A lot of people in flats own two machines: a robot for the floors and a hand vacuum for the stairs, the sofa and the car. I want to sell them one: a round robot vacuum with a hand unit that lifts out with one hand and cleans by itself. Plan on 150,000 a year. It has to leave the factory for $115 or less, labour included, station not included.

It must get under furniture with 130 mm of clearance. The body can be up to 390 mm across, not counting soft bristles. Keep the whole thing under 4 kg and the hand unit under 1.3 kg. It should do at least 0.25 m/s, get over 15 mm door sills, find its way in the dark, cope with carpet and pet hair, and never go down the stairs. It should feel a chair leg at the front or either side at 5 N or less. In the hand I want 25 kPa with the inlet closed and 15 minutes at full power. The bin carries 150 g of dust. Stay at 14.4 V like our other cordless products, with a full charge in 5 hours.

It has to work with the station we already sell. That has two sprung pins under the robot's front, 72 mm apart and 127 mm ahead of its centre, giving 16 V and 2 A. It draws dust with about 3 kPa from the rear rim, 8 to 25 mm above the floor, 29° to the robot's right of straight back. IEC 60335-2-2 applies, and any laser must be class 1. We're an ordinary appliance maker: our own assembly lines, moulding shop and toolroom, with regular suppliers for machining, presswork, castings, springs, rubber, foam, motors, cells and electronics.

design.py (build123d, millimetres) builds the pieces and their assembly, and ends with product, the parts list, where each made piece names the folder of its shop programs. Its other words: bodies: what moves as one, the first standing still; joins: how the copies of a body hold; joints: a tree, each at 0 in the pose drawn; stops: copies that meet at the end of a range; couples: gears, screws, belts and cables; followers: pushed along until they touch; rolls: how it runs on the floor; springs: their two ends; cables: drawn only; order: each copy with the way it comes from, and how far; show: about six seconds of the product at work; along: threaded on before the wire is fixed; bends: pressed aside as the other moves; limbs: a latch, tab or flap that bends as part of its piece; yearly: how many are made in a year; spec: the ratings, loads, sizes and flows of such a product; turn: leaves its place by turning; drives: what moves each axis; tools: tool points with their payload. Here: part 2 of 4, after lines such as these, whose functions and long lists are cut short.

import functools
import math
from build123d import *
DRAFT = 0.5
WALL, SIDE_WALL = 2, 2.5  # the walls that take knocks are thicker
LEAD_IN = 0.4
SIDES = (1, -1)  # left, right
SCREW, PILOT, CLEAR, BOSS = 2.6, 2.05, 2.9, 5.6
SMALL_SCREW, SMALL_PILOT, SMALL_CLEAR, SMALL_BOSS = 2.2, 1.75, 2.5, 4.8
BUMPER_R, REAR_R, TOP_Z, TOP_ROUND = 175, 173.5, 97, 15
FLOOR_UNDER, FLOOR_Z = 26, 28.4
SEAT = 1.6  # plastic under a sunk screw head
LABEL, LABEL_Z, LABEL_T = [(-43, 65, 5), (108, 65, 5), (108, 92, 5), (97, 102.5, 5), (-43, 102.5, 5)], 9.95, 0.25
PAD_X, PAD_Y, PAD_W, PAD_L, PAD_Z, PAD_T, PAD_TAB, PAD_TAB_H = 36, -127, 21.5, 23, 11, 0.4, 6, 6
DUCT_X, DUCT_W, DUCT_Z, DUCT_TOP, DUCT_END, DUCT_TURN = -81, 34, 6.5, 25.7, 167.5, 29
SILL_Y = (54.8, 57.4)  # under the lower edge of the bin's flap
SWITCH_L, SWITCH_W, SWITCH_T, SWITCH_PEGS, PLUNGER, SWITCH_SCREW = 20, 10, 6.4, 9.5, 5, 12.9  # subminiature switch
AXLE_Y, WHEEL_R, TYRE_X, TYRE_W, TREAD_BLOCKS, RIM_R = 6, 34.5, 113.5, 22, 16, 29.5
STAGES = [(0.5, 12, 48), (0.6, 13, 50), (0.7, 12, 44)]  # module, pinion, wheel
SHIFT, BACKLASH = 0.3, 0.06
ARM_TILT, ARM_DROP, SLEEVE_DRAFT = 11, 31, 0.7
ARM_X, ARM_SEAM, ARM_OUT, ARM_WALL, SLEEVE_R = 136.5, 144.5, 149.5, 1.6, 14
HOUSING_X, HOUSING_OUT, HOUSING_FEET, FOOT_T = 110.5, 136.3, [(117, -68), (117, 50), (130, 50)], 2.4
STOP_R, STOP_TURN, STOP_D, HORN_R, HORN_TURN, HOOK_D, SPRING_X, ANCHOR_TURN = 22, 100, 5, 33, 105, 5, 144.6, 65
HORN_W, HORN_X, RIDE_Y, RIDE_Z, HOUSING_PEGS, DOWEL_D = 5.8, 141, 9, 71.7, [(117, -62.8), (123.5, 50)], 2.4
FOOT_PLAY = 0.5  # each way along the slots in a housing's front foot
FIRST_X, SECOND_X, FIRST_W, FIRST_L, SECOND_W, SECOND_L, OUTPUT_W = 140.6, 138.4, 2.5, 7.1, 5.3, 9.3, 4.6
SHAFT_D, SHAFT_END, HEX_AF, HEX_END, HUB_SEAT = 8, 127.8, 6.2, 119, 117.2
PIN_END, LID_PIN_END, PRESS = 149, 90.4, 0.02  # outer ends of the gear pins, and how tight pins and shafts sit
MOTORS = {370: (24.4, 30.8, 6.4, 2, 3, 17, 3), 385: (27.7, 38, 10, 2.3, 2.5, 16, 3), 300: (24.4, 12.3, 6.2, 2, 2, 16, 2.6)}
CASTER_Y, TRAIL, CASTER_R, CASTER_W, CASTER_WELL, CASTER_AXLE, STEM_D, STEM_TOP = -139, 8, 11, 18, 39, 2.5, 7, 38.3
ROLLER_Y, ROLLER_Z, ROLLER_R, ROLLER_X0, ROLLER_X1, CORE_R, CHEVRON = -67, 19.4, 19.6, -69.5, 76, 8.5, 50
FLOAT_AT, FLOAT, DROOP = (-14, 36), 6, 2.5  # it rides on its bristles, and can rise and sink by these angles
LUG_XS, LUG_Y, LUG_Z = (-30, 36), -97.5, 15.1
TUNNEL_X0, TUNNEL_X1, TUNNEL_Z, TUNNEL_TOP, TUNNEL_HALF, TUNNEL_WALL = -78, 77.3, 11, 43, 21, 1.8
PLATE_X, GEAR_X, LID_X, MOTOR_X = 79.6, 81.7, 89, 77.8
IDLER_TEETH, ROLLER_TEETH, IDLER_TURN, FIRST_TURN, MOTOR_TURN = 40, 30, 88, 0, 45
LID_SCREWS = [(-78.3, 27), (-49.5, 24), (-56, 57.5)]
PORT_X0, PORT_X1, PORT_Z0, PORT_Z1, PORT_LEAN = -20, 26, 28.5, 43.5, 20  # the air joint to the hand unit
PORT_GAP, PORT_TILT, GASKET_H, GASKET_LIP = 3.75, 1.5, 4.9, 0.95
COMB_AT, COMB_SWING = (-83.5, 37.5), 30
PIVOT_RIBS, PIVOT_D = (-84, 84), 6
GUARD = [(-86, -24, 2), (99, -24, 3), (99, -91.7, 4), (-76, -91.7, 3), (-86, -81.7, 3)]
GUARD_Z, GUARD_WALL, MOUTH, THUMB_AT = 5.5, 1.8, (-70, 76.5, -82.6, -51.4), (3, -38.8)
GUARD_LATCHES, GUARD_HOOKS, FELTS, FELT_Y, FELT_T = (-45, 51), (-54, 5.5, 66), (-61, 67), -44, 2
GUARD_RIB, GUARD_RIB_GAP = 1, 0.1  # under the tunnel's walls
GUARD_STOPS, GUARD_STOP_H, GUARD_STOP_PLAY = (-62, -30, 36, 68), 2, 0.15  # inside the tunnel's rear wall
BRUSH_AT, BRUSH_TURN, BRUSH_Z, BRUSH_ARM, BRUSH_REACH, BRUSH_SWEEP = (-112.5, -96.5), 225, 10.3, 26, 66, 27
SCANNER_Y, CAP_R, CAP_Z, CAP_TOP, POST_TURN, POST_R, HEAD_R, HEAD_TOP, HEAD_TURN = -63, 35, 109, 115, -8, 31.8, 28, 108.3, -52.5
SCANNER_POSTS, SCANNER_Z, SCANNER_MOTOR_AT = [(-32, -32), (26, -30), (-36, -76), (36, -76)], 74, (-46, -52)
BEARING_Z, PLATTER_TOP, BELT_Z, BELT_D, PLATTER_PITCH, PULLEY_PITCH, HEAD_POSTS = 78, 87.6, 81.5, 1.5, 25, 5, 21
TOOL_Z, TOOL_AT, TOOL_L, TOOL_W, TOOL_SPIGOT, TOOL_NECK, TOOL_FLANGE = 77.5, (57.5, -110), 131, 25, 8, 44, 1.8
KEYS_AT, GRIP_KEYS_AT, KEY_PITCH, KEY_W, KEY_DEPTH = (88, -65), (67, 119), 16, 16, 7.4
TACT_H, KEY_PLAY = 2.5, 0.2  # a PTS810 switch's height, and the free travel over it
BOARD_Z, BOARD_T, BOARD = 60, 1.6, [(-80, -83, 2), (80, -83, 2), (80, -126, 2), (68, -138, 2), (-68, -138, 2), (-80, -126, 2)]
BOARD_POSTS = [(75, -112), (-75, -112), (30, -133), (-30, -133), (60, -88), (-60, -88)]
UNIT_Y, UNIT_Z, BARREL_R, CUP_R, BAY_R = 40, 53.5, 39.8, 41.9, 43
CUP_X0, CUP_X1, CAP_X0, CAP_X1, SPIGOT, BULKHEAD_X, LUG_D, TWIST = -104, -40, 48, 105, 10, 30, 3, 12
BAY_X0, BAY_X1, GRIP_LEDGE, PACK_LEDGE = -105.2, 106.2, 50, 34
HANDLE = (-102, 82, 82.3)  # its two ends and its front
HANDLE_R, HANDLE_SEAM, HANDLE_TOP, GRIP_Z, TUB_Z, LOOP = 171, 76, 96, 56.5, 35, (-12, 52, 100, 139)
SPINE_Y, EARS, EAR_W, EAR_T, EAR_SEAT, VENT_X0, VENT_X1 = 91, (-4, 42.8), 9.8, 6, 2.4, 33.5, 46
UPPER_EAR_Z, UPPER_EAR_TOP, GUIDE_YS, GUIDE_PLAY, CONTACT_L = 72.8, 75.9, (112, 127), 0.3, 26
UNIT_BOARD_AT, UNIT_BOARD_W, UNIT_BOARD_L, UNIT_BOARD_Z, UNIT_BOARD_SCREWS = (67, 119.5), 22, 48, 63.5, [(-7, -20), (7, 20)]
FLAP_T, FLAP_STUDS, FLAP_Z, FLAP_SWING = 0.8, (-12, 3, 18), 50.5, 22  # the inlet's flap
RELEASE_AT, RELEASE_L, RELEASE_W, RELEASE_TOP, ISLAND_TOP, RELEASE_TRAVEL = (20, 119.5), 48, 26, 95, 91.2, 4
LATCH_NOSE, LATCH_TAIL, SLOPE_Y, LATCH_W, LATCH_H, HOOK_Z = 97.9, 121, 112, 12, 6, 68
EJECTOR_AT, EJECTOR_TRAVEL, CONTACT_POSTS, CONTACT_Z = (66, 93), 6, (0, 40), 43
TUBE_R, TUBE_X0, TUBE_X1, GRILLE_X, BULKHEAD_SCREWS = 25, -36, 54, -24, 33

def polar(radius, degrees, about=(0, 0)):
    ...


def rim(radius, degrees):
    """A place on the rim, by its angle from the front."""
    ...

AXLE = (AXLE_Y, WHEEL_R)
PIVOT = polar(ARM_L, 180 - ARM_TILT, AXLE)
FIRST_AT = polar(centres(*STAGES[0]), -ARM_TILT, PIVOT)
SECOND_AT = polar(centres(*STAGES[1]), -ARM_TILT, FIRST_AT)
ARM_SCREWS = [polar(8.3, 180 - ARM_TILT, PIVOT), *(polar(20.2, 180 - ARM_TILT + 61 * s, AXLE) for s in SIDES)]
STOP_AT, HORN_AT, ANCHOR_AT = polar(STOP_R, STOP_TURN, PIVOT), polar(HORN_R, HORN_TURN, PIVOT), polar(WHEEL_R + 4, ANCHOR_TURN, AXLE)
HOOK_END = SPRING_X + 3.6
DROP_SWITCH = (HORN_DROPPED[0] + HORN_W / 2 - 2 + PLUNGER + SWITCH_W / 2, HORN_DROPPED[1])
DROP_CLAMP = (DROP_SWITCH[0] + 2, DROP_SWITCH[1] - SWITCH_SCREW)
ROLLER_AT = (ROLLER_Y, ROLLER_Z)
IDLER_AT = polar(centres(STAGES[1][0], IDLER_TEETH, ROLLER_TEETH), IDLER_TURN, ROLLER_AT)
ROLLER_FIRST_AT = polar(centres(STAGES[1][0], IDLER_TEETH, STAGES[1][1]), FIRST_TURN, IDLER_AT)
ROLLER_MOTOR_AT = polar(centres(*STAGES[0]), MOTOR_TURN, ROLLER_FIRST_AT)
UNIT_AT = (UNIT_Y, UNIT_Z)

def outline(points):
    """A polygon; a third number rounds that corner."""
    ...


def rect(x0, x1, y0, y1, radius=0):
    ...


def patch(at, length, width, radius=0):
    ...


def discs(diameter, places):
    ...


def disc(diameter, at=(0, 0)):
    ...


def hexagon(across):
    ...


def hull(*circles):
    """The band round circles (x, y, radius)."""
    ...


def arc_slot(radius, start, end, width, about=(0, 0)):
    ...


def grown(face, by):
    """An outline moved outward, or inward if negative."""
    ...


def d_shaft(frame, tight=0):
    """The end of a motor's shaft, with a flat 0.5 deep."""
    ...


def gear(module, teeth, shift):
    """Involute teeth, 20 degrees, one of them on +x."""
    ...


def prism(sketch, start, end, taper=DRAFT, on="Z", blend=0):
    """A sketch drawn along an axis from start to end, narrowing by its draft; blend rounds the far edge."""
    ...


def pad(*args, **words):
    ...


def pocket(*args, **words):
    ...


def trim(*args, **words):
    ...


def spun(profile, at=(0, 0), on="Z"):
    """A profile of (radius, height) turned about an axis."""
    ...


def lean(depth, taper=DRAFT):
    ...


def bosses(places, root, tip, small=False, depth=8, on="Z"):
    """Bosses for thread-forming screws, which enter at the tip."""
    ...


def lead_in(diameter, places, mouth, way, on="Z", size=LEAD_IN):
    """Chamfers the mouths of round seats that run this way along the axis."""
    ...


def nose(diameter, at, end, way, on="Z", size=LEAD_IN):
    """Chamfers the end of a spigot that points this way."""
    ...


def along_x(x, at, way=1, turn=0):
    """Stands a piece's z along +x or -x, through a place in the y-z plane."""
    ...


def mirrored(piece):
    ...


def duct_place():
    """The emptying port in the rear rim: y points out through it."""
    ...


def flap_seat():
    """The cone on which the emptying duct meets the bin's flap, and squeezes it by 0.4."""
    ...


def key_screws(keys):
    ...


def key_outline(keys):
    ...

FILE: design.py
def make_charging_pad(folded=True):
    """A plate with two tabs that go up through the bottom cover and are then folded down on it."""
    half, radius, land = PAD_W / 2 - 0.6, PAD_T, PAD_T + 0.4 + WALL
    with BuildPart() as part:
        pad(patch((0, 0), PAD_W, PAD_L, 1.8), 0, PAD_T, 0)
        pocket([patch((s * (half + 1), 0), 2, PAD_TAB + 1.6) for s in SIDES], 0, PAD_T, 0)
        for s in SIDES:
            low, high = PAD_T + radius, land - radius if folded else PAD_TAB_H
            bend = lambda z, way: (disc(2 * (radius + PAD_T), (s * half, z)) - disc(2 * radius, (s * half, z))) & rect(s * half, s * (half + 2), z, z + 2 * way)
            tab = bend(low, -1) + rect(s * (half + radius), s * (half + radius + PAD_T), low, high)
            if folded:
                tab += [bend(high, 1), rect(s * half, s * (half - PAD_TAB_H + high + math.pi / 2 * (radius + PAD_T / 2)), land, land + PAD_T)]
            pad(tab, -PAD_TAB / 2, PAD_TAB / 2, 0, "Y")
    return part.part


def make_label():
    with BuildPart() as part:
        pad(outline(LABEL), 0, LABEL_T, 0)
    return part.part


def make_emptying_duct():
    floor, x0, x1 = DUCT_Z + WALL, DUCT_X - DUCT_W / 2, DUCT_X + DUCT_W / 2
    plan = rect(x0, x1, SILL_Y[1], 180) & duct_place() * rect(-100, 100, -150, 0)
    with BuildPart() as part:
        pad(plan, floor, DUCT_TOP)
        pocket(rect(x0 + 1.7, x1 - 1.7, 50, 190), floor, DUCT_TOP - 1.7)
        pad(rect(x0 + 1, x1 - 1, 100, 180) & duct_place() * rect(-100, 100, -1.8, -0.15), DUCT_TOP - 1, DUCT_TOP - 5, 0.5)
        # Its mouth lies on the bin's flap, and its side walls run up to the sill along the cover's step
        add(flap_seat(), mode=Mode.SUBTRACT)
        pocket(outline([(55, floor), (SILL_Y[1] + 1.3, floor), (55, floor + 7.9)]), x0 - 1, x1 + 1, 0, "X")
    return part.part


def make_port_flap():
    """Glued along its top edge; the robot's suction shuts it, the station's opens it."""
    with BuildPart() as part:
        pad(rect(-18, 18, 0, 14.2, 1), 0, 1, 0)
    return part.part


def make_keys(keys):
    """A key mat with its face at z = 0; its skirt stands on the board."""
    with BuildPart() as part:
        pad(key_outline(keys), -WALL, 0, blend=0.6)
        pad(grown(key_outline(keys), 1.5), -WALL, -KEY_DEPTH)
        pocket(grown(key_outline(keys), -0.2), -KEY_DEPTH, -WALL - 1.2)
        pocket(grown(key_outline(keys), -1.4), -WALL - 1.2, -1.2)
        places = [(KEY_PITCH * (k - (keys - 1) / 2), 0) for k in range(keys)]
        pad(discs(10, places), 0, 0.6, 20)
        pad(discs(3.5, places), -1.2, TACT_H + KEY_PLAY - KEY_DEPTH, 2)
    return part.part


def make_key_mat():
    return make_keys(3)


def make_grip_key_mat():
    return make_keys(2)


def make_key_board(keys=3):
    with BuildPart() as part:
        pad(patch((0, 0), KEY_PITCH * keys + 20, KEY_W + 4, 3) - discs(SMALL_CLEAR, key_screws(keys)), 0, BOARD_T, 0)
    return part.part


def make_grip_board():
    return make_key_board(2)


def make_main_board():
    with BuildPart() as part:
        pad(outline(BOARD) - discs(CLEAR, BOARD_POSTS), 0, BOARD_T, 0)
    return part.part


def make_unit_board():
    with BuildPart() as part:
        pad(patch((0, 0), UNIT_BOARD_W, UNIT_BOARD_L, 2) - discs(SMALL_CLEAR, UNIT_BOARD_SCREWS), 0, BOARD_T, 0)
    return part.part


TOOL_MOUTH = (PORT_X1 - PORT_X0 - 0.1, PORT_Z1 - PORT_Z0 - 0.1)  # the width and height of the hand unit's inlet, less 0.1


def make_crevice_tool():
    """Along x, from its spigot at 0 to the slanted mouth. The spigot is pushed into the hand unit's inlet until the flange
    lies on the inlet's slanted face and two beads click in behind the barrel's wall."""
    (wide, high), wall, root = TOOL_MOUTH, 1.5, -TOOL_SPIGOT - 6
    aside = (TOOL_W - wide) / 2 + 0.5
    slab = lambda x0, x1: prism(outline([(x + lean(z, PORT_LEAN), z) for x, z in ((x0, -15), (x1, -15), (x1, 15), (x0, 15))]), -40, 40, 0, "Y")
    mouth = lambda by: patch((0, 0), wide + 2 * by, high + 2 * by, 3 + by)
    blade = lambda by: patch((aside, 0), TOOL_W + 2 * by, high - 0.6 + 2 * by, 3 + by)
    funnel = lambda by: Solid.make_loft([(Pos(x, 0, 0) * Plane.YZ.location * face).outer_wire() for x, face in ((root, mouth(by)), (-TOOL_NECK, blade(by)))], ruled=True)
    with BuildPart() as part:
        add(prism(mouth(lean(6)), root, 4, on="X") & slab(-TOOL_SPIGOT, 0))
        add(prism(mouth(TOOL_FLANGE + 0.1), -2, root - 2, on="X") & slab(-TOOL_SPIGOT - WALL, -TOOL_SPIGOT))
        add(prism(mouth(0), root, -2, -DRAFT, "X") & slab(-30, -TOOL_SPIGOT - WALL))
        add(funnel(0))
        pad(blade(0), -TOOL_NECK, -TOOL_L, on="X")
        pad([outline([(x, s * (wide / 2 + y)) for x, y in ((-2.9, -0.3), (-2.1, 0.2), (-1.7, 0.2), (-0.9, -0.3))[::-s]]) for s in SIDES], -1, 1, 0)
        pocket(mouth(-wall), root, 4, -DRAFT, "X")
        add(funnel(-wall), mode=Mode.SUBTRACT)
        pocket(blade(-wall), -TOOL_NECK, -TOOL_L, on="X")
        pocket(outline([(-TOOL_L - 3, aside + 5), (22 - TOOL_L - 3, aside - 17), (-TOOL_L - 6, aside - 17)]), -12, 12, 0)
    return part.part


def make_release_button():
    flange = ISLAND_TOP - WALL
    with BuildPart() as part:
        pad(patch((0, 0), RELEASE_L, RELEASE_W, 5), flange - 1.5, RELEASE_TOP, blend=2)
        pad(patch((0, 0), RELEASE_L + 5, RELEASE_W + 3.6, 6), flange - 1.5, flange)
        pocket(patch((0, 0), RELEASE_L - 3.6, RELEASE_W - 3.6, 3.2), flange - 1.5, RELEASE_TOP - WALL)
        pad(patch((0, 6.5), RELEASE_L - 10, 4, 1.9), RELEASE_TOP, RELEASE_TOP + 0.8, 30)
        # Two guide pins, and the wedge that draws the latch
        pad(discs(4.35, [(s * 17, 0) for s in SIDES]), RELEASE_TOP - WALL, 70)
        y, tip = SLOPE_Y - RELEASE_AT[1], HOOK_Z + LATCH_H / 2
        wedge = outline([(y, tip), (y + 3, tip), (y + 9, tip + 6), (y + 9, RELEASE_TOP), (y, RELEASE_TOP)])
        add(prism(rect(-1.3, 1.3, y + 0.3, y + 8), RELEASE_TOP - WALL, tip) & prism(wedge, -2, 2, 0, "X"))
        pad(patch((0, y + 4), 8, 1.6), RELEASE_TOP - WALL, tip + 9)
    return part.part

def make_latch():
    """A bolt that slides along y: the unit going in pushes its ramp back, and the button's wedge the slope in its slot."""
    top = HOOK_Z + LATCH_H
    side = outline([(LATCH_NOSE, HOOK_Z), (LATCH_TAIL + 1, HOOK_Z), (LATCH_TAIL + 1, top), (LATCH_NOSE + 3.5, top), (LATCH_NOSE + 0.05, HOOK_Z + 0.9)])
    slot = outline([(LATCH_NOSE + 7, HOOK_Z), (SLOPE_Y, HOOK_Z), (SLOPE_Y + LATCH_H, top), (LATCH_NOSE + 6.9, top)])
    with BuildPart() as part:
        pad(rect(-LATCH_W / 2, LATCH_W / 2, LATCH_NOSE - 1, LATCH_TAIL), HOOK_Z, top)
        trim(side, -LATCH_W, LATCH_W, 0, "X")
        add(prism(slot, -5, 5, 0, "X") & prism(rect(-3.5, 3.5, LATCH_NOSE, LATCH_TAIL), top, HOOK_Z), mode=Mode.SUBTRACT)
        pad(rect(-1.9, 1.9, LATCH_TAIL - 1, LATCH_TAIL + 2.5, 0.8), HOOK_Z + 2.2, HOOK_Z + 3.8, 1)
    return part.part


def make_ejector():
    flange = GRIP_LEDGE - WALL - EJECTOR_TRAVEL
    with BuildPart() as part:
        pad(disc(8), flange - 3, GRIP_Z, blend=1)
        pad(disc(11.1), flange - 3, flange)
        pocket(disc(5.7), flange - 3, GRIP_Z - 1.5)
    return part.part


# ---------------------------------------------------------------- Wheel modules


def arm_outline(by=0):
    return hull((*PIVOT, SLEEVE_R + 0.4 + by), (*SECOND_AT, 18 + by), (*AXLE, 18.2 + by))


def arm_shell():
    return arm_outline() + discs(8.4, ARM_SCREWS[1:])


def motor_holes(frame, at=(0, 0), turn=0):
    return [polar(MOTORS[frame][5] / 2, turn + 90 * s, at) for s in SIDES]


@functools.cache
def make_left_arm_case():
    floor = ARM_X + ARM_WALL
    with BuildPart() as part:
        # Rimmed sector with the horn for spring and drop switch, and the strut over the axle that the robot rides on
        sector = lambda by: hull((*PIVOT, 6 + by), *((*polar(STOP_R, STOP_TURN + ARM_DROP * t, PIVOT), 6.6 + by) for t in (0, 0.5, 1)))
        strut = outline([(RIDE_Y - 8, 48), (RIDE_Y + 8, 46), (RIDE_Y + 4.2, RIDE_Z, 1.8), (RIDE_Y - 4.2, RIDE_Z, 1.8)])
        pad([sector(0), hull((*polar(STOP_R, HORN_TURN + 3, PIVOT), 5.6), (*HORN_AT, HORN_W / 2)), strut], ARM_X, HORN_X, 0.7, "X")
        pocket([sector(-ARM_WALL), grown(strut, -ARM_WALL)], HORN_X, ARM_X + WALL, 0.7, "X")
        pad(arm_shell(), ARM_X, ARM_SEAM, 0.7, "X")
        pocket(arm_outline(-ARM_WALL), ARM_SEAM, floor, 0.7, "X")
        # The slot clears its post by 0.25 a side, and meets it only at full drop
        pocket(arc_slot(STOP_R, STOP_TURN - 0.5, STOP_TURN + ARM_DROP - math.degrees(0.25 / STOP_R), STOP_D + 0.5, PIVOT), ARM_X, ARM_X + WALL, 0, "X")
        pad(disc(HOOK_D - 0.1, HORN_AT), ARM_X + 1, HOOK_END, on="X")
        pocket(disc(PILOT, HORN_AT), HOOK_END, ARM_X + 1.5, on="X")
        # Motor sleeve, which is the arm's journal
        pad(disc(2 * SLEEVE_R, PIVOT), ARM_X, HOUSING_X, SLEEVE_DRAFT, "X")
        pocket(disc(25.15, PIVOT), HOUSING_X, ARM_X, SLEEVE_DRAFT, "X")
        nose(2 * (SLEEVE_R - lean(ARM_X - HOUSING_X, SLEEVE_DRAFT)), PIVOT, HOUSING_X, -1, "X")
        pocket([disc(6.5, PIVOT), *discs(3.2, motor_holes(370, PIVOT, -ARM_TILT))], floor, ARM_X, 0, "X")
        # Seats of the two pins and of the output bush
        pad(disc(4.6, FIRST_AT), floor, FIRST_X - 0.2, on="X")
        pocket(disc(2 - PRESS, FIRST_AT), FIRST_X - 0.2, PIN_END - 12, 0, "X")
        pad(disc(5.6, SECOND_AT), ARM_X, PIN_END - 17, on="X")
        pocket(disc(2.5 - PRESS, SECOND_AT), floor, PIN_END - 16, 0, "X")
        pad(disc(14.4, AXLE), ARM_X, SHAFT_END + 0.4, on="X")
        pocket(disc(11.05, AXLE), floor, floor - 8, on="X")
        pocket(disc(SHAFT_D + 0.8, AXLE), floor - 8, SHAFT_END, on="X")
        for d, at, mouth in ((2, FIRST_AT, FIRST_X - 0.2), (2.5, SECOND_AT, floor), (11.05, AXLE, floor)):
            lead_in(d, [at], mouth, -1, "X", 0.3)
        pad(discs(SMALL_BOSS, ARM_SCREWS), floor, ARM_SEAM, on="X")
        pocket(discs(SMALL_PILOT, ARM_SCREWS), ARM_SEAM, floor, on="X")
    return part.part


def make_right_arm_case():
    return mirrored(make_left_arm_case())


def make_arm_cover():
    """Left and right share it: it is symmetric about the arm."""
    under = ARM_OUT - ARM_WALL
    with BuildPart() as part:
        pad(arm_shell(), ARM_SEAM, ARM_OUT, on="X", blend=1.7)
        pocket(arm_outline(-ARM_WALL), ARM_SEAM, under, on="X")
        pad(discs(7.2, ARM_SCREWS), under + 0.5, ARM_SEAM, on="X")
        pocket(discs(4.6, ARM_SCREWS), ARM_OUT, ARM_SEAM + SEAT, on="X")
        pocket(discs(SMALL_CLEAR, ARM_SCREWS), ARM_SEAM, ARM_SEAM + SEAT, 0, "X")
        pocket([disc(2.1, FIRST_AT), disc(2.6, SECOND_AT)], under, PIN_END + 0.05, 0, "X")
        lead_in(2.1, [FIRST_AT], under, 1, "X", 0.3)
        lead_in(2.6, [SECOND_AT], under, 1, "X", 0.3)
        pocket(discs(1.2, [FIRST_AT, SECOND_AT]), under, ARM_OUT, 0, "X")
        pad(disc(4, AXLE), under, under - 4, on="X", blend=LEAD_IN)
        pad(disc(5.2, PIVOT) - disc(2.6, PIVOT), under, FIRST_X + 2.95, on="X")  # keeps the pinion on its shaft
    return part.part


def foot_holes():
    """The rear foot has round holes. The front one has slots, so that its dowel only sets the housing's direction."""
    with BuildSketch() as sketch:
        for d, (front, *rear) in ((CLEAR, HOUSING_FEET), (DOWEL_D + 0.1, HOUSING_PEGS)):
            add(discs(d, rear))
            with Locations(front):
                SlotCenterToCenter(2 * FOOT_PLAY, d, rotation=90)
    return sketch.faces()


@functools.cache
def make_left_wheel_housing():
    face, sleeve = HOUSING_X + WALL, SLEEVE_R + 2.5
    above = rect(-100, 100, FLOOR_Z - 1, 100)
    hood = lambda radius: hull((*AXLE, radius), (AXLE_Y, 0, radius + 0.01))
    switch_wall = patch((DROP_SWITCH[0] + 2, DROP_SWITCH[1] - 6), 3, SWITCH_L + 6)
    with BuildPart() as part:
        pad(hull((*PIVOT, sleeve), (*STOP_AT, 4), (DROP_SWITCH[0] + 2, DROP_SWITCH[1] + 7, 4), (*AXLE, WHEEL_R + 4.5), (AXLE_Y, 0, WHEEL_R + 4.6), (-70, FLOOR_Z, 3.1), (PIVOT[0], 20, sleeve + 0.1)) & above, HOUSING_X, face, 0, "X")
        pad((hood(WHEEL_R + 4.3) - hood(WHEEL_R + 2)) & above - rect(-100, 0, 0, PIVOT[1]), face, HOUSING_OUT, SLEEVE_DRAFT, "X")
        pad(disc(2 * sleeve - 0.2, PIVOT), face, HOUSING_OUT, SLEEVE_DRAFT, "X")
        # Stop post with its two struts, wall and clamping boss for the drop switch, and the spring's anchor
        pad(disc(STOP_D + 2 * lean(ARM_X + 1 - face), STOP_AT), face, ARM_X + WALL + 0.2, on="X")
        pad([hull((*polar(1.2, STOP_TURN + 90 * s, STOP_AT), 0.9), (*polar(sleeve - 1.3, STOP_TURN + 26 * s, PIVOT), 0.91)) for s in SIDES], face, HOUSING_OUT - 0.5, on="X")
        pad(switch_wall, face, ARM_X + 1 - SWITCH_T / 2, on="X")
        bosses([DROP_CLAMP], face, ARM_X + 0.9 + SWITCH_T / 2, depth=9, on="X")
        pad(discs(2.35, [(DROP_SWITCH[0] + 2, DROP_SWITCH[1] + s * SWITCH_PEGS / 2) for s in SIDES]), ARM_X + 1 - SWITCH_T / 2, ARM_X + 3.8, on="X")
        pad(disc(HOOK_D + 0.5, ANCHOR_AT), HOUSING_X, HOOK_END, on="X")
        pocket(disc(PILOT, ANCHOR_AT), HOOK_END, HOOK_END - 10, on="X")
        # Ribbed pad on the hood that the arm's strut bears on
        pad(rect(RIDE_Y - 4.6, RIDE_Y + 4.6, RIDE_Z - lean(ARM_X - face), RIDE_Z + 2.4), face, HORN_X, on="X")
        pad([rect(RIDE_Y + s * 1.8, RIDE_Y + s * 4, RIDE_Z + 1, RIDE_Z + 7) for s in SIDES], HOUSING_X, HORN_X, on="X")
        # Feet
        pad(rect(-73, -60, FLOOR_Z - 1, FLOOR_Z + FOOT_T), HOUSING_X, 123, on="X")
        pad(rect(44, 54.5, FLOOR_Z - 1, FLOOR_Z + FOOT_T), HOUSING_X, 135, on="X")
        pocket(rect(100, 160, -100, 100), FLOOR_Z, 10, 0)
        pocket(foot_holes(), FLOOR_Z, FLOOR_Z + 4)
        pocket(disc(2 * SLEEVE_R + 0.3, PIVOT), HOUSING_OUT, HOUSING_X, SLEEVE_DRAFT, "X")
        lead_in(2 * SLEEVE_R + 0.3, [PIVOT], HOUSING_OUT, -1, "X")
        pocket(disc(PILOT, STOP_AT), ARM_X + WALL + 0.2, ARM_X - 8, on="X")
        pocket(disc(2.4, STOP_AT), HOUSING_X, ARM_X - 10, on="X")
    return part.part


def make_right_wheel_housing():
    return mirrored(make_left_wheel_housing())


def make_pinion(frame=370):
    module, teeth, _ = STAGES[0]
    with BuildPart() as part:
        pad(gear(module, teeth, SHIFT) - d_shaft(frame, PRESS), 0, 3, 0)
        pocket(disc(MOTORS[frame][3] + 0.6), 0, 0.9, 45)
    return part.part


def make_roller_pinion():
    return make_pinion(385)


def make_first_gear():
    with BuildPart() as part:
        pad(gear(STAGES[0][0], STAGES[0][2], -SHIFT), 0, FIRST_W, 0)
        pad(gear(*STAGES[1][:2], SHIFT), FIRST_W, FIRST_L, 0)
        pocket(disc(2.2), 0, FIRST_L)
    return part.part


def make_second_gear():
    with BuildPart() as part:
        pad(gear(*STAGES[2][:2], SHIFT), 0, SECOND_W, 0)
        pad(gear(STAGES[1][0], STAGES[1][2], -SHIFT), SECOND_W, SECOND_L - 0.3, 0)
        pocket(disc(24.5) - disc(6.5), SECOND_L, SECOND_W + WALL, 2)
        pad(disc(5.5), SECOND_W, SECOND_L)
        pocket(disc(2.75), 0, SECOND_L)
    return part.part


def make_output_gear():
    """Its shaft points to -z and ends in the hexagon that drives the wheel."""
    shoulder, end = SHAFT_END - SECOND_X - 0.2, HEX_END - SECOND_X - 0.2
    with BuildPart() as part:
        pad(gear(STAGES[2][0], STAGES[2][2], -SHIFT), 0, OUTPUT_W, 0)
        pocket(disc(24.5) - disc(7.6), OUTPUT_W, WALL + 0.2, 2)
        pad(disc(7), 0, SECOND_L - 0.2)
        pad(disc(10.5), 0, -0.35)
        pad(disc(SHAFT_D - 0.04), 0, shoulder)
        pad(hexagon(HEX_AF), shoulder, end + 0.1)
        nose(HEX_AF + 0.8, (0, 0), end + 0.1, -1)
        pocket(disc(4.2), SECOND_L - 0.2, shoulder + 1.5)
        pocket(disc(PILOT), end + 0.1, end + 8.2)
    return part.part


@functools.cache
def make_wheel_hub():
    """Along z, with the tyre's inner face at 0."""
    seat, shoulder = HUB_SEAT - TYRE_X, SHAFT_END - TYRE_X
    with BuildPart() as part:
        pad(disc(2 * RIM_R) + discs(3, [polar(RIM_R - 0.6, 30 * k) for k in range(12)]), TYRE_W, 0)
        pocket(disc(2 * RIM_R - 4), TYRE_W, WALL)
        pad(disc(11), WALL, shoulder)
        pad(disc(18) - disc(15.4), WALL, shoulder + 3)
        pad([Rot(0, 0, 60 * k + 15) * rect(8.5, RIM_R - 1.5, -0.7, 0.7) for k in range(6)], WALL, 11)
        pocket(hexagon(HEX_AF + 0.08), shoulder, HEX_END - TYRE_X)
        pocket(disc(5.8), 0, seat)
        pocket(disc(CLEAR), seat, seat + 3, 0)
    return part.part


def make_tyre():
    """Two rows of blocks, half a pitch apart."""
    pitch = 360 / TREAD_BLOCKS
    groove = outline([(WHEEL_R - 2.2, -1.9), (WHEEL_R + 1, -2.9), (WHEEL_R + 1, 2.9), (WHEEL_R - 2.2, 1.9)])
    with BuildPart() as part:
        add(spun([(RIM_R - 1, 0), (WHEEL_R - 1.2, 0), (WHEEL_R, 1.2), (WHEEL_R, TYRE_W - 1.2), (WHEEL_R - 1.2, TYRE_W), (RIM_R - 1, TYRE_W)]))
        pocket([Rot(0, 0, pitch * k) * groove for k in range(TREAD_BLOCKS)], 0, TYRE_W / 2, 0)
        pocket([Rot(0, 0, pitch * (k + 0.5)) * groove for k in range(TREAD_BLOCKS)], TYRE_W / 2, TYRE_W, 0)
        pocket(disc(2 * RIM_R) + discs(3, [polar(RIM_R - 0.6, 30 * k) for k in range(12)]), TYRE_W, 0)
    return part.part


def coil(outer, wire, length):
    with BuildPart() as part:
        pad(disc(outer) - disc(outer - 2 * wire), 0, length, 0)
    return part.part


# Springs: outer diameter, wire, fitted length
# The wheel spring is drawn and measured between its posts, without the two hooks that go round them. It pulls 11 N, which is 6.5 N at the wheel:
# the robot's weight then keeps the arm on its stop up to the drive's rated torque
WHEEL_SPRING = (6.8, 0.8, round(math.dist(HORN_AT, ANCHOR_AT) - HOOK_D + 0.1, 1))
LATCH_SPRING = (5.6, 0.5, 10)
EJECTOR_SPRING = (5.2, 0.6, GRIP_Z - 1.5 - FLOOR_Z)


def make_wheel_spring():
    return coil(*WHEEL_SPRING)


def make_latch_spring():
    return coil(*LATCH_SPRING)


def make_ejector_spring():
    return coil(*EJECTOR_SPRING)


# ---------------------------------------------------------------- Caster


def make_caster_fork():
    """About its swivel axis; the roller trails toward +y."""
    top, pocket_top, gap = FLOOR_UNDER - 0.9, 2 * CASTER_R + 1, CASTER_W / 2 + 0.5
    with BuildPart() as part:
        add(spun([(0, top), (18, top), (17.9, 17, 3), (11, 10.5), (0, 10.5)]))
        add(prism(disc(31, (0, TRAIL - 2)), 18, 7, 3, blend=2) & prism(disc(35.7), top, 6))
        pocket(rect(-gap, gap, TRAIL - CASTER_R - 1, 25, 3), 6, pocket_top)
        # Cored from above
        hollow = spun([(0, top + 1), (16.2, top + 1), (16.1, 18), (10.2, 12.5), (0, 12.5)])
        add(hollow - prism(rect(-gap - 1.7, gap + 1.7, TRAIL - CASTER_R - 2.9, 25, 4.5), 6, top + 2), mode=Mode.SUBTRACT)
        bosses([(0, 0)], pocket_top + 0.5, STEM_TOP, depth=STEM_TOP - pocket_top - 1.3)
        pad(disc(STEM_D) - disc(3), top, STEM_TOP)
        # The axle snaps into its two slots
        seat = disc(CASTER_AXLE - 0.04, (TRAIL, CASTER_R)) + outline([(TRAIL - 1.05, CASTER_R), (TRAIL - 1.3, 6), (TRAIL + 1.3, 6), (TRAIL + 1.05, CASTER_R)])
        pocket(seat, -13.1, 13.1, 0, "X")
    return part.part


def make_caster_roller():
    half = CASTER_W / 2
    with BuildPart() as part:
        with BuildSketch(Plane.XZ):
            with BuildLine():
                ThreePointArc((7, -half), (CASTER_R, 0), (7, half))
                Polyline((7, half), (0, half), (0, -half), (7, -half))
            make_face()
        revolve(axis=Axis.Z)
        for s in SIDES:
            pocket(disc(12.2) - disc(5.4), s * half, s * 1, 1)
            pocket(disc(CASTER_AXLE + 0.3), s * half, 0)
    return part.part


# ---------------------------------------------------------------- Roller module


def tunnel_section(out):
    front, rear, top = ROLLER_Y - TUNNEL_HALF - out, ROLLER_Y + TUNNEL_HALF + out, TUNNEL_TOP + out
    return outline([(front, TUNNEL_Z), (rear, TUNNEL_Z), (rear - 0.4, top, 19 + out), (front + 0.4, top, 3 + out)])


def gear_pocket(by):
    return hull((*ROLLER_AT, 10.3 + by), (*IDLER_AT, 13 + by), (*ROLLER_MOTOR_AT, 12.6 + by), *((*p, 2.2 + by) for p in LID_SCREWS))


def port_outline(by):
    return rect(PORT_X0 - by, PORT_X1 + by, PORT_Z0 - by, PORT_Z1 + by, 3 + by)


def hook_windows():
    return [rect(x - 3.5, x + 3.5, 14, 17.4) for x in GUARD_HOOKS]


def make_roller_housing():
    wall, left, flange = TUNNEL_WALL, TUNNEL_X0 - WALL, TUNNEL_Z + TUNNEL_WALL
    arm = hull((*FLOAT_AT, 5.4), (-52, 31, 9), (-44, 16, 5))
    with BuildPart() as part:
        pad(tunnel_section(wall), left, PLATE_X, 0, "X")
        # End plates with the pivot arms, the gear pocket and the pivots
        plates = [prism(arm, left, left + 4, 0, "X"), prism(arm + gear_pocket(1.6), PLATE_X - 4, PLATE_X, 0, "X")]
        between = prism(rect(TUNNEL_X0 - 0.3, MOTOR_X, -120, 20), MOTOR_X - 7.8, 5)
        add([plate - between for plate in plates])
        pad(gear_pocket(1.6) - gear_pocket(0), PLATE_X, LID_X, on="X")
        bosses(LID_SCREWS, PLATE_X, LID_X, small=True, depth=8, on="X")
        pad([disc(18, ROLLER_AT), *discs(5, [IDLER_AT, ROLLER_FIRST_AT])], PLATE_X, GEAR_X - 0.2, on="X")
        for x, rib, s in zip((left, PLATE_X), PIVOT_RIBS, (-1, 1)):
            pad(disc(8, FLOAT_AT), x, rib - s * 1.45, on="X")
            pad(disc(PIVOT_D, FLOAT_AT), x, rib + s * 2, on="X")
            pocket(disc(3.2, FLOAT_AT), rib + s * 2, x - s * 2.5)
        # Outlet duct, latch ledges, and the lugs that catch on the bottom cover when the robot is lifted
        add(prism(port_outline(2.4), ROLLER_Y + 5, 6, 0.3, "Y") - prism(port_face(PORT_GAP, PORT_TILT), -40, 40, 0, "X"))
        pad([rect(left + 1, PORT_X0 - 8, -45, -25), rect(PORT_X1 + 8, PLATE_X - 1, -45, -25)], TUNNEL_Z, flange, 1)
        pocket([rect(x - 9, x + 9, -40, -31.4) for x in GUARD_LATCHES], TUNNEL_Z, flange, 1)
        pad([rect(x - 5, x + 5, LUG_Y, ROLLER_Y - TUNNEL_HALF - 1) for x in LUG_XS], LUG_Z, LUG_Z + WALL, 1)
        add(prism(tunnel_section(0), -90, 90, 0, "X") & prism(rect(TUNNEL_X0, TUNNEL_X1, -120, 0), TUNNEL_Z, 50), mode=Mode.SUBTRACT)
        pocket(port_outline(0.3), 6, ROLLER_Y, on="Y")
        pocket(hook_windows(), -92, -86, 1, "Y")
        # Seats: bearing block, bush, pins, motor and comb rod
        pocket(rect(left - 1, TUNNEL_X0 + 1, ROLLER_Y - 7.25, ROLLER_Y + 7.25), 10, ROLLER_Z + 7.05)
        pocket(disc(14.98, ROLLER_AT), GEAR_X - 0.2, GEAR_X - 3.2, on="X")
        pocket(disc(12.8, ROLLER_AT), GEAR_X - 3.2, TUNNEL_X1 - 1, on="X")
        pocket(discs(2 - PRESS, [IDLER_AT, ROLLER_FIRST_AT]), GEAR_X - 0.2, LID_PIN_END - 12, 0, "X")
        lead_in(15, [ROLLER_AT], GEAR_X - 0.2, -1, "X", 0.3)
        lead_in(2, [IDLER_AT, ROLLER_FIRST_AT], GEAR_X - 0.2, -1, "X", 0.3)
        add(motor_seat(MOTOR_X) - prism(tunnel_section(wall), 60, 90, 0, "X"), mode=Mode.SUBTRACT)
        pocket([disc(10.3, ROLLER_MOTOR_AT), *discs(2.7, motor_holes(385, ROLLER_MOTOR_AT, MOTOR_TURN))], PLATE_X, MOTOR_X - 1, 0, "X")
        pocket(disc(2 - PRESS, COMB_AT), left, TUNNEL_X0 + 1, 0, "X")
        pocket(disc(2 - PRESS, COMB_AT), PLATE_X, TUNNEL_X1 - 1, 0, "X")
    return part.part


def motor_seat(face):
    y, z = ROLLER_MOTOR_AT
    return prism(rect(y - 16, y + 45, z - 14.5, z + 22), face - 5, face, 0, "X")


def make_gear_lid():
    with BuildPart() as part:
        pad(gear_pocket(1.5), LID_X, LID_X + WALL, 1, "X")
        pocket([*discs(SMALL_CLEAR, LID_SCREWS), *discs(1.2, [IDLER_AT, ROLLER_FIRST_AT]), disc(5, ROLLER_MOTOR_AT)], LID_X, LID_X + WALL, 0, "X")
        pocket(discs(2.06, [IDLER_AT, ROLLER_FIRST_AT]), LID_X, LID_PIN_END + 0.05, 0, "X")
        lead_in(2.06, [IDLER_AT, ROLLER_FIRST_AT], LID_X, 1, "X", 0.3)
        pad(disc(5, ROLLER_AT), LID_X, LID_X - 3, on="X", blend=LEAD_IN)
    return part.part


def make_idler():
    with BuildPart() as part:
        pad(gear(STAGES[1][0], IDLER_TEETH, -SHIFT), 0, FIRST_L - FIRST_W - 0.4, 0)
        pocket(disc(18.5) - disc(5.6), FIRST_L - FIRST_W, WALL, 2)
        pad(disc(5), 0, FIRST_L)
        pocket(disc(2.2), 0, FIRST_L)
    return part.part


def make_roller_gear():
    """Its journal points to -z and ends in the hexagon that drives the roller."""
    shoulder = ROLLER_X1 + 0.3 - GEAR_X
    with BuildPart() as part:
        pad(gear(STAGES[1][0], ROLLER_TEETH, SHIFT), 0, FIRST_L - FIRST_W - 0.4, 0)
        pad(disc(8.4), 0, FIRST_L)
        pad(disc(11.95), 0, shoulder)
        pad(hexagon(10), shoulder, shoulder - 5.4)
        nose(11.4, (0, 0), shoulder - 5.4, -1, size=0.6)
        pocket(disc(5.2), FIRST_L, shoulder - 3.5)
    return part.part


@functools.cache
def make_roller_core():
    """Along x, about its own axis."""
    middle = (ROLLER_X0 + ROLLER_X1) / 2
    with BuildPart() as part:
        ends = [(14.5, ROLLER_X0 + 0.2), (14.5, ROLLER_X0 + 1.6), (CORE_R, ROLLER_X0 + 2), (CORE_R, ROLLER_X1 - 2), (14.5, ROLLER_X1 - 1.6), (14.5, ROLLER_X1 - 0.2)]
        add(spun([(0, ROLLER_X0), (CORE_R, ROLLER_X0), *ends, (CORE_R, ROLLER_X1), (0, ROLLER_X1)], on="X"))
        pocket(disc(13.02), ROLLER_X0, ROLLER_X0 + 5, on="X")
        lead_in(13.02, [(0, 0)], ROLLER_X0, 1, "X", 0.3)
        pocket(disc(11.4), ROLLER_X0 + 5, middle - 1, on="X")
        pocket(hexagon(10.3), ROLLER_X1, ROLLER_X1 - 7, on="X")
        pocket(disc(10), ROLLER_X1 - 7, middle + 1, on="X")
    return part.part


def chevron_place(x0, x1, t, turn=0):
    """From t = -1 to 1 along the roller, on an arc that trails by CHEVRON degrees in the middle."""
    return along_x((x0 + x1) / 2 + t * (x1 - x0) / 2, (0, 0), turn=turn + CHEVRON * (t * t - 0.5))


def chevron(section, x0, x1, turn):
    return Solid.make_loft([(chevron_place(x0, x1, k / 6 - 1, turn) * section).outer_wire() for k in range(13)])


def bristle_root(turn=0):
    """The T-shaped back in which a row's bristles are fast."""
    foot = CORE_R + 1.6
    half = [(foot, 1.6), (foot + 1, 1.6), (foot + 1, 0.9), (foot + 2.7, 0.9)]
    return chevron(outline([*((r, -y) for r, y in half), *half[::-1]]), ROLLER_X0 + 4.5, ROLLER_X1 - 4.5, turn)


def roller_fins_blank():
    x0, x1 = ROLLER_X0 + 2.5, ROLLER_X1 - 2.5
    fin = outline([(CORE_R + 0.6, -1.1), (ROLLER_R - 0.8, -0.5), (ROLLER_R - 0.8, 0.5), (CORE_R + 0.6, 1.1)])
    ridge = outline([(CORE_R + 0.3, -3.4), (CORE_R + 3.9, -2.5), (CORE_R + 3.9, 2.5), (CORE_R + 0.3, 3.4)])
    with BuildPart() as part:
        pad(Rot(0, 0, 45) * (disc(2 * CORE_R + 3) - disc(2 * CORE_R)), x0, x1, 0, "X")
        add([chevron(fin, x0 + 0.5, x1 - 0.5, turn) for turn in (0, 180)])
        add([chevron(ridge, x0 + 0.5, x1 - 0.5, turn) for turn in (90, 270)])
    return part.part


def make_roller_fins():
    """A sleeve with two chevron fins, moulded over the core and round the backs of the bristle rows, which it locks in two ridges."""
    with BuildPart() as part:
        add(roller_fins_blank())
        add([bristle_root(turn) for turn in (90, 270)], mode=Mode.SUBTRACT)
    return part.part


def make_bristle_row():
    neck, x0, x1, fans = CORE_R + 4.1, ROLLER_X0 + 4.5, ROLLER_X1 - 4.5, 56
    finger = lambda k: [(neck + 1.2, 0.8 * k - 0.4), polar(ROLLER_R - 0.1, 8.2 * k - 2.3), polar(ROLLER_R - 0.1, 8.2 * k + 2.3)]
    fan = outline([(neck - 0.1, -0.4), *(p for k in (-1, 0, 1) for p in finger(k)), (neck + 1.2, 1.2), (neck - 0.1, 0.4)])
    bundle = prism(fan, -0.75, 0.75, 0)
    with BuildPart() as part:
        add(bristle_root())
        add([chevron_place(x0, x1, (2 * k + 1) / fans - 1) * bundle for k in range(fans)])
    return part.part


def make_bearing_block():
    outer = TUNNEL_X0 - WALL - 0.1
    with BuildPart() as part:
        pad(patch((0, 0), 18, 18, 2), outer, outer - WALL, on="X")
        pad(patch((0, 0), 14.1, 14, 1), outer, ROLLER_X0 - 1, on="X")
        pocket(patch((0, 0), 10.4, 10.4, 1), outer - WALL, ROLLER_X0 - 3, on="X")
        pad(disc(6), ROLLER_X0 - 1, ROLLER_X0, on="X")
        pad(disc(4.06), ROLLER_X0, ROLLER_X0 + 5, on="X")
        nose(4, (0, 0), ROLLER_X0 + 5, 1, "X")
    return part.part


def make_comb():
    """Along x, about its rod; the teeth just touch the bristles, which draw them in on reversal. Its heel stops on the housing's front wall."""
    with BuildPart() as part:
        x0, x1 = TUNNEL_X0 + 0.6, TUNNEL_X1 - 0.6
        pad(hull((0, 0, 2.2), (0, -3, 1)), x0, x1, 0, "X")
        pad(hull((0, 0, 2.21), (0, -3, 1.01), (*polar(3.85, 215), 1), (*polar(5.15, 60 - COMB_SWING), 1)), x0, x0 + 3, 0, "X")
        pad([outline([(x - 1.2, -3), (x + 1.2, -3), (x + 0.5, -7.5), (x - 0.5, -7.5)]) for x in range(-64, 73, 4)], -0.6, 0.6, 0, "Y")
        pocket(disc(2.2), x0, x0 + 6, on="X")
        pocket(disc(2.2), x1, x1 - 6, on="X")
    return part.part


def port_face(by=0, tilt=0):
    """What lies behind the slanted face of the air joint, in the y-z plane."""
    at = polar(CUP_R + 0.1 + by, 180 + PORT_LEAN, UNIT_AT)
    return outline([polar(40, 90 + PORT_LEAN + tilt, at), polar(40, 270 + PORT_LEAN + tilt, at), (100, 0), (100, 100)])


def gasket_place():
    """On the slanted end of the roller's duct: z points at the hand unit."""
    y, z = polar(CUP_R + 0.1 + PORT_GAP, 180 + PORT_LEAN, UNIT_AT)
    middle = (PORT_Z0 + PORT_Z1) / 2 - 0.6
    return Pos((PORT_X0 + PORT_X1) / 2, y - lean(middle - z, PORT_LEAN + PORT_TILT), middle) * Rot(PORT_LEAN + PORT_TILT - 90, 0, 0)


def gasket_cone(by):
    """The flare of the gasket's lip, so far out from its inside."""
    ring = lambda out, z: (Pos(0, 0, z) * patch((0, 0), PORT_X1 - PORT_X0 + 2 * out, PORT_Z1 - PORT_Z0 + 1 + 2 * out, 3 + out)).outer_wire()
    return Solid.make_loft([ring(by - 0.4, 0), ring(by + 1.9, GASKET_H)], ruled=True)


def make_gasket():
    """A thin flared lip on a flat foot. The hand unit bends it by 1 mm with 3 N, which pass the pivot by 5 mm, so the roller's weight keeps it on the floor; suction presses the lip on."""
    with BuildPart() as part:
        pad(patch((0, 0), PORT_X1 - PORT_X0 + 4.4, PORT_Z1 - PORT_Z0 + 5.6, 5.2), 0, 1, 1)
        add(gasket_cone(GASKET_LIP))
        add(gasket_cone(0), mode=Mode.SUBTRACT)
    return part.part


def guard_ramp(z, x0=-110, x1=110):
    """The slope along the guard's rear edge."""
    return prism(outline([(-36, z - 0.9), (-20, z - 0.9), (-20, z + 3.9)]), x0, x1, 0, "X")


def guard_body(inset):
    """The guard's tray, with the facet that the side brush passes under."""
    with BuildPart() as part:
        pad(grown(outline(GUARD), -inset), TUNNEL_Z + inset, GUARD_Z + inset, 3, blend=0 if inset else 1.2)
        add(spun([(0, 0), (46 + inset / 3, 0), (46 + inset / 3, GUARD_Z - 0.4 + inset), (27, 9.9 + inset), (0, 9.9 + inset)], BRUSH_AT), mode=Mode.SUBTRACT)
        add(guard_ramp(GUARD_Z + inset), mode=Mode.SUBTRACT)
    return part.part


def make_guard():
    x0, x1, y0, y1 = MOUTH
    inner = GUARD_Z + GUARD_WALL
    latch = outline([(-39.4, GUARD_Z + 1), (-38.9, 22), (-32.3, 22), (-32, 15.5), (-30.6, 13.4), (-30.6, 12.85), (-31.55, 12.85), (-31.65, 6), (-33, 6), (-33.5, 20.8), (-37.7, 20.8), (-38.1, GUARD_Z + 1)])
    front = ROLLER_Y - TUNNEL_HALF
    hook = outline([(front + 0.25, GUARD_Z + 1), (front + 0.15, 14.1), (front - 0.7, 14.1), (front - 0.7, 14.7), (front + 0.4, 17), (front + 1.3, 17), (front + 1.6, GUARD_Z + 1)])
    with BuildPart() as part:
        add(guard_body(0) - guard_body(GUARD_WALL))
        pocket(rect(x0, x1 + 0.5, -95, -20), GUARD_Z, GUARD_Z + 0.5, 20)
        pocket(rect(*MOUTH, 1), 4, 12, 2)
        add(guard_ramp(GUARD_Z + 0.5, x0 + 0.2, x1 + 0.3), mode=Mode.SUBTRACT)
        # Thumb pad with slanted ribs round a plain field
        pocket(patch(THUMB_AT, 35, 12.5, 3.5), GUARD_Z, GUARD_Z + 0.8, 10)
        field = patch(THUMB_AT, 33, 10.5, 2.5) - patch(THUMB_AT, 14, 5.5)
        ribs = [rib for k in range(-6, 7) for rib in (Pos(THUMB_AT[0] + 3 * k, THUMB_AT[1]) * Rot(0, 0, -45) * patch((0, 0), 20, 1.1) & field).faces() if rib.area > 1]
        pad(ribs, GUARD_Z + 0.9, GUARD_Z + 0.5, 0)
        pad([rect(x - 2.3, x + 2.3, y0 - 4.5, y0 - 0.2, 0.6) for x in GUARD_HOOKS], GUARD_Z + 0.6, GUARD_Z - 0.3, 15)
        # Notches at the rear corners and round the two latches
        pocket([rect(-90, -77, -29, -20), rect(88, 105, -29, -20), *(rect(x - 12.3, x + 12.3, -38.3, -20, 1.5) for x in GUARD_LATCHES)], 4, 12)
        for x in GUARD_LATCHES:
            add(prism(latch, x - 9, x + 9, 0, "X") & prism(rect(x - 8.5, x + 8.5, -45, -25), GUARD_Z, 25))
        # Three hooks over windows, and the rib and saddle that trap the roller's bearing block
        pocket([rect(x - 3.4, x + 3.4, front - 1.1, front + 0.4) for x in GUARD_HOOKS], 4, 10)
        for x in GUARD_HOOKS:
            add(prism(hook, x - 4, x + 4, 0, "X") & prism(rect(x - 3, x + 3, -95, -80), GUARD_Z, 20))
        block = TUNNEL_X0 - 2 * WALL - 0.2
        pad(rect(block - 2.3, block, ROLLER_Y - 4, ROLLER_Y + 8), inner, ROLLER_Z)
        pad(rect(TUNNEL_X0 + 1, TUNNEL_X0 + 2.6, ROLLER_Y - 5, ROLLER_Y + 6), inner - 0.5, ROLLER_Z - 7.05)
        # A rib meets the tunnel's rear wall and its two ends, so that the air comes in by the mouth alone
        tunnel = grown(rect(TUNNEL_X0, TUNNEL_X1, front - 10, ROLLER_Y + TUNNEL_HALF), (TUNNEL_WALL - GUARD_RIB) / 2)
        rib = prism(grown(tunnel, GUARD_RIB) - tunnel, inner - 0.1, TUNNEL_Z - GUARD_RIB_GAP) & guard_body(GUARD_WALL - 0.2)
        add(rib - prism(gear_pocket(1.9), TUNNEL_X1, PLATE_X, 0, "X"))
        # Stops on that rib take a push from the front, so that the hooks stay in their windows
        back, top = ROLLER_Y + TUNNEL_HALF - GUARD_STOP_PLAY, TUNNEL_Z + GUARD_STOP_H
        stop = outline([(back - 3, inner - 0.1), (back + 1, inner - 0.1), (back + 1, TUNNEL_Z - 0.5), (back, TUNNEL_Z - 0.5), (back - lean(GUARD_STOP_H), top - 0.5), (back - 0.5, top), (back - 1.6, top)])
        for x in GUARD_STOPS:
            add(prism(stop, x - 1, x + 1, 0, "X") & prism(patch((x, back), GUARD_RIB, 10), GUARD_Z, top + 1))
    return part.part


STRIP = [(-55.8, 2.6), (-55.2, 2.4), (-50.8, 4.8), (-49.3, 4.8), (-49.3, GUARD_Z + 0.5), (-51.8, GUARD_Z + 0.5)]  # y, z


def make_rubber_strip():
    with BuildPart() as part:
        pad(outline(STRIP), MOUTH[0] + 0.5, MOUTH[1] - 0.5, 0, "X")
    return part.part


def make_felt():
    with BuildPart() as part:
        pad(patch((0, 0), 14.5, 9, 0.8), 0, FELT_T, 0)
    return part.part


# ---------------------------------------------------------------- Side brush

ARM_TIP = (BRUSH_ARM, 7.2)  # radius, height
ARM_DIP = 32

def brush_core_blank():
    with BuildPart() as part:
        pad(disc(9), BRUSH_Z + 4, BRUSH_Z)
        pad(hexagon(14), BRUSH_Z + 4, BRUSH_Z + 6.5)  # the rubber closes over both its faces
        pad(disc(10.6), BRUSH_Z + 6.5, BRUSH_Z + 9)
        pad(disc(9.4), BRUSH_Z + 9, BRUSH_Z + 12)
    return part.part


def brush_socket():
    return prism(patch((0, 0), 5.25, 5.25), BRUSH_Z + 12, BRUSH_Z + 2)


def brush_windows(reach=6):
    """Where the two barbs of the drive stub catch."""
    return [prism(rect(-1.8, 1.8, BRUSH_Z + 9.2, BRUSH_Z + 10.7), s * 2, s * reach, -0.5, "X") for s in SIDES]


def make_brush_core():
    with BuildPart() as part:
        add(brush_core_blank())
        add([brush_socket(), *brush_windows()], mode=Mode.SUBTRACT)
    return part.part


def tuft_socket(length):
    """The bore that takes a tuft, from inside the arm outward."""
    start = polar(5, 180 - ARM_DIP, ARM_TIP)
    return Solid.make_cone(1.15, 1.15 + lean(length), length, Plane((start[0], 0, start[1]), z_dir=(math.cos(math.radians(ARM_DIP)), 0, -math.sin(math.radians(ARM_DIP)))))


def brush_blank():
    side = lambda s: polar(2.1, 90 * s - ARM_DIP, ARM_TIP)
    knee = lambda s: polar(9, 180 - ARM_DIP, side(s))
    arm = outline([(7, knee(1)[1] + 0.6), (*knee(1), 8), side(1), side(-1), (*knee(-1), 6), (7, knee(-1)[1] + 0.9)])
    with BuildPart() as part:
        add(spun([(0, BRUSH_Z), (5, BRUSH_Z), (7.5, BRUSH_Z + 0.4, 6), (11.2, BRUSH_Z + 3.2, 2), (11, BRUSH_Z + 9), (0, BRUSH_Z + 9)]))
        finger = prism(arm, -4, 4, 0, "Y") & prism(rect(0, 40, -2.9, 2.9), 16, 3, 1)
        add([Rot(0, 0, 120 * k) * finger for k in range(3)])
    return part.part


def make_brush_body():
    with BuildPart() as part:
        add(brush_blank())
        add([brush_core_blank(), *(Rot(0, 0, 120 * k) * tuft_socket(7) for k in range(3))], mode=Mode.SUBTRACT)
    return part.part


def make_tuft():
    out = polar(1.5, -ARM_DIP, ARM_TIP)
    with BuildPart() as part:
        add(tuft_socket(7))
        for k in range(9):
            spread, layer = k - 4, k % 2
            start = Vector(out[0] - 0.6, spread * 0.19, out[1] + 0.1 + 0.07 * spread + 0.6 * layer)
            knee = Vector(*polar(40, -BRUSH_SWEEP / 3 + 0.9 * spread), 3.3 + 0.9 * layer)
            tip = Vector(*polar(BRUSH_REACH - 1.5 * layer, -BRUSH_SWEEP + 1.9 * spread), 0.35 + 0.9 * layer)
            add(Solid.make_loft([(Pos(at) * Plane.YZ.location * patch((0, 0), 0.8, 0.7)).outer_wire() for at in (start, knee, tip)]))
    return part.part


# ---------------------------------------------------------------- Scanner


def make_scanner_base():
    top, centre = SCANNER_Z + WALL, (0, SCANNER_Y)
    plan = hull((*centre, 30), (*SCANNER_MOTOR_AT, 14), *((*p, 5) for p in SCANNER_POSTS))
    with BuildPart() as part:
        pad(plan, SCANNER_Z, top + 3, 1)
        pocket(grown(plan, -1.5), top + 3, top, 1)
        pad(disc(27.6, centre), top, BEARING_Z)
        pad(disc(24.95, centre), BEARING_Z, BEARING_Z + 7, 0.65)  # the bearing is bonded on both its moulded seats
        pocket(disc(21.52, centre), SCANNER_Z, BEARING_Z + 7, 0.65)
        pocket([*discs(CLEAR, SCANNER_POSTS), disc(6.4, SCANNER_MOTOR_AT), *discs(2.2, motor_holes(300, SCANNER_MOTOR_AT))], top, SCANNER_Z, 0)
        nose(24.8, centre, BEARING_Z + 7, 1)
        # Two collars locate it on the chassis posts
        pad(discs(BOSS + 2.6, SCANNER_POSTS[1:3]), SCANNER_Z, SCANNER_Z - 2, 1)
        pocket(discs(BOSS - 0.2, SCANNER_POSTS[1:3]), SCANNER_Z, SCANNER_Z - 2, -10)
    return part.part


def belt_groove(pitch):
    root = pitch - BELT_D / 2
    return [(root + 1.6, BELT_Z - 1.5), (root, BELT_Z - 0.5), (root, BELT_Z + 0.5), (root + 1.6, BELT_Z + 1.5)]


def make_platter():
    under, flank = PLATTER_TOP - WALL, PLATTER_PITCH + 0.85
    with BuildPart() as part:
        add(spun([(7, under), (22.6, under), (22.7, BEARING_Z + 0.8), (flank, BEARING_Z + 0.8), *belt_groove(PLATTER_PITCH), (flank, under), (HEAD_R, under), (HEAD_R - 0.05, PLATTER_TOP), (7, PLATTER_TOP)]))
        pad(disc(41), under, BEARING_Z, 1)
        pocket(disc(37.22), BEARING_Z, BEARING_Z + 7, 0.65)
        lead_in(37.22, [(0, 0)], BEARING_Z, 1)
        pocket(disc(34.6), BEARING_Z + 7, under)
        bosses([(s * HEAD_POSTS, 0) for s in SIDES], PLATTER_TOP, HEAD_TOP - 4.5, small=True)
        pad([rect(s * 15.05, s * 16.3, -8, 8) for s in SIDES], PLATTER_TOP, PLATTER_TOP + 3)  # they key the laser core, which the head holds down
    return part.part


def head_windows():
    return [rect(s * 0.7, s * 9.8, 97.5, 106.2) for s in SIDES]


def make_scanner_head():
    posts = [(s * HEAD_POSTS, 0) for s in SIDES]
    with BuildPart() as part:
        pad(disc(2 * HEAD_R + 0.2), PLATTER_TOP, HEAD_TOP, 0.8, blend=1.2)
        pocket(disc(2 * HEAD_R - 3), PLATTER_TOP, HEAD_TOP - 1.5, 0.8)
        pad(discs(7.4, posts), HEAD_TOP - 1, HEAD_TOP - 4.5)
        pocket(discs(4.8, posts), HEAD_TOP, HEAD_TOP - 4.5 + SEAT)
        pocket(discs(SMALL_CLEAR, posts), HEAD_TOP - 4.5, HEAD_TOP - 2, 0)
        pocket(head_windows(), -HEAD_R - 1, -22, 1, "Y")
    return part.part


def make_pulley():
    flank = PULLEY_PITCH + 0.85
    with BuildPart() as part:
        add(spun([(0, BELT_Z - 2.5), (flank, BELT_Z - 2.5), *belt_groove(PULLEY_PITCH), (flank, BELT_Z + 2.5), (0, BELT_Z + 2.5)]))
        pocket(d_shaft(300, PRESS), BELT_Z - 2.5, BELT_Z + 2.5, 0)
        pocket(disc(MOTORS[300][3] + 0.6), BELT_Z - 2.5, BELT_Z - 1.6, 45)
    return part.part


def make_turret_cap():
    """About the scanner's axis, with one post toward -y."""
    post = outline([(-2.6, TOP_Z), (2.6, TOP_Z), (2.8, CAP_Z, 3), (7, CAP_Z), (7, CAP_Z + 1), (-7, CAP_Z + 1), (-7, CAP_Z), (-2.8, CAP_Z, 3)])
    with BuildPart() as part:
        pad(disc(2 * CAP_R), CAP_Z, CAP_TOP, 1, blend=2.5)
        pocket(disc(2 * CAP_R - 4.4), CAP_Z, CAP_TOP - WALL, 1)
        pad(disc(2.4), CAP_TOP - WALL, HEAD_TOP + 0.4)  # keeps head and bearing on their seats
        ring = prism(disc(2 * POST_R + 4.8) - disc(2 * POST_R - 4.8), CAP_TOP - 1.5, TOP_Z)
        foot = (prism(post, -40, -20, 0, "Y") + prism(rect(-7.1, 7.1, -40, -20), CAP_TOP - 1.5, CAP_Z + 0.5, 1)) & ring
        add([Rot(0, 0, 120 * k) * foot for k in range(3)])
        pocket(discs(SMALL_PILOT, [rim(POST_R, 120 * k) for k in range(3)]), TOP_Z, CAP_Z + 1)
    return part.part


# ---------------------------------------------------------------- Hand unit

LUGS_X = (CUP_X1 - 3.4, CAP_X0 + 3.4)
SEALS_X = (CUP_X1 - 7.6, CAP_X0 + 7.6)
EMPTY_TURN = -54  # the bin's emptying port looks down and to the rear


def barrel_bores(past=0):
    return [prism(disc(75.2 + 2 * lean(past), UNIT_AT), CUP_X1 - SPIGOT - past, BULKHEAD_X - WALL, on="X"), prism(disc(75.2 + 2 * lean(past), UNIT_AT), CAP_X0 + SPIGOT + past, BULKHEAD_X, on="X")]


def bulkhead_screws():
    return [polar(BULKHEAD_SCREWS, 30 + 120 * k, UNIT_AT) for k in range(3)]


def ear_wells():
    return prism([rect(x - 2.8, x + 2.8, UNIT_Y + BARREL_R + 0.2, SPINE_Y + 2.8, 1.8) for x in EARS], GRIP_Z - EAR_T, GRIP_Z - EAR_SEAT)


def ear_gaps(end=SPINE_Y + 5):
    """Between the lower and the upper ears, where the handle's floor and bosses slide in."""
    root = HANDLE[2] - 0.2
    wider = lean(SPINE_Y - 4 - root)
    return prism([rect(x - 6, x + 6, GRIP_Z + wider, UPPER_EAR_Z - wider) for x in EARS], root, end, -DRAFT, "Y")


def ear_hollow():
    """Between the two gussets of the upper ear that has no spout under it."""
    return prism(rect(EARS[0] - 3, EARS[0] + 3, GRIP_Z + 0.5, UPPER_EAR_Z - 0.1, 1), HANDLE[2], 66, on="Y")


def flap_stud_holes():
    return prism(discs(2.4, [(x, FLAP_Z) for x in FLAP_STUDS]), -2, 6, 0, "Y")
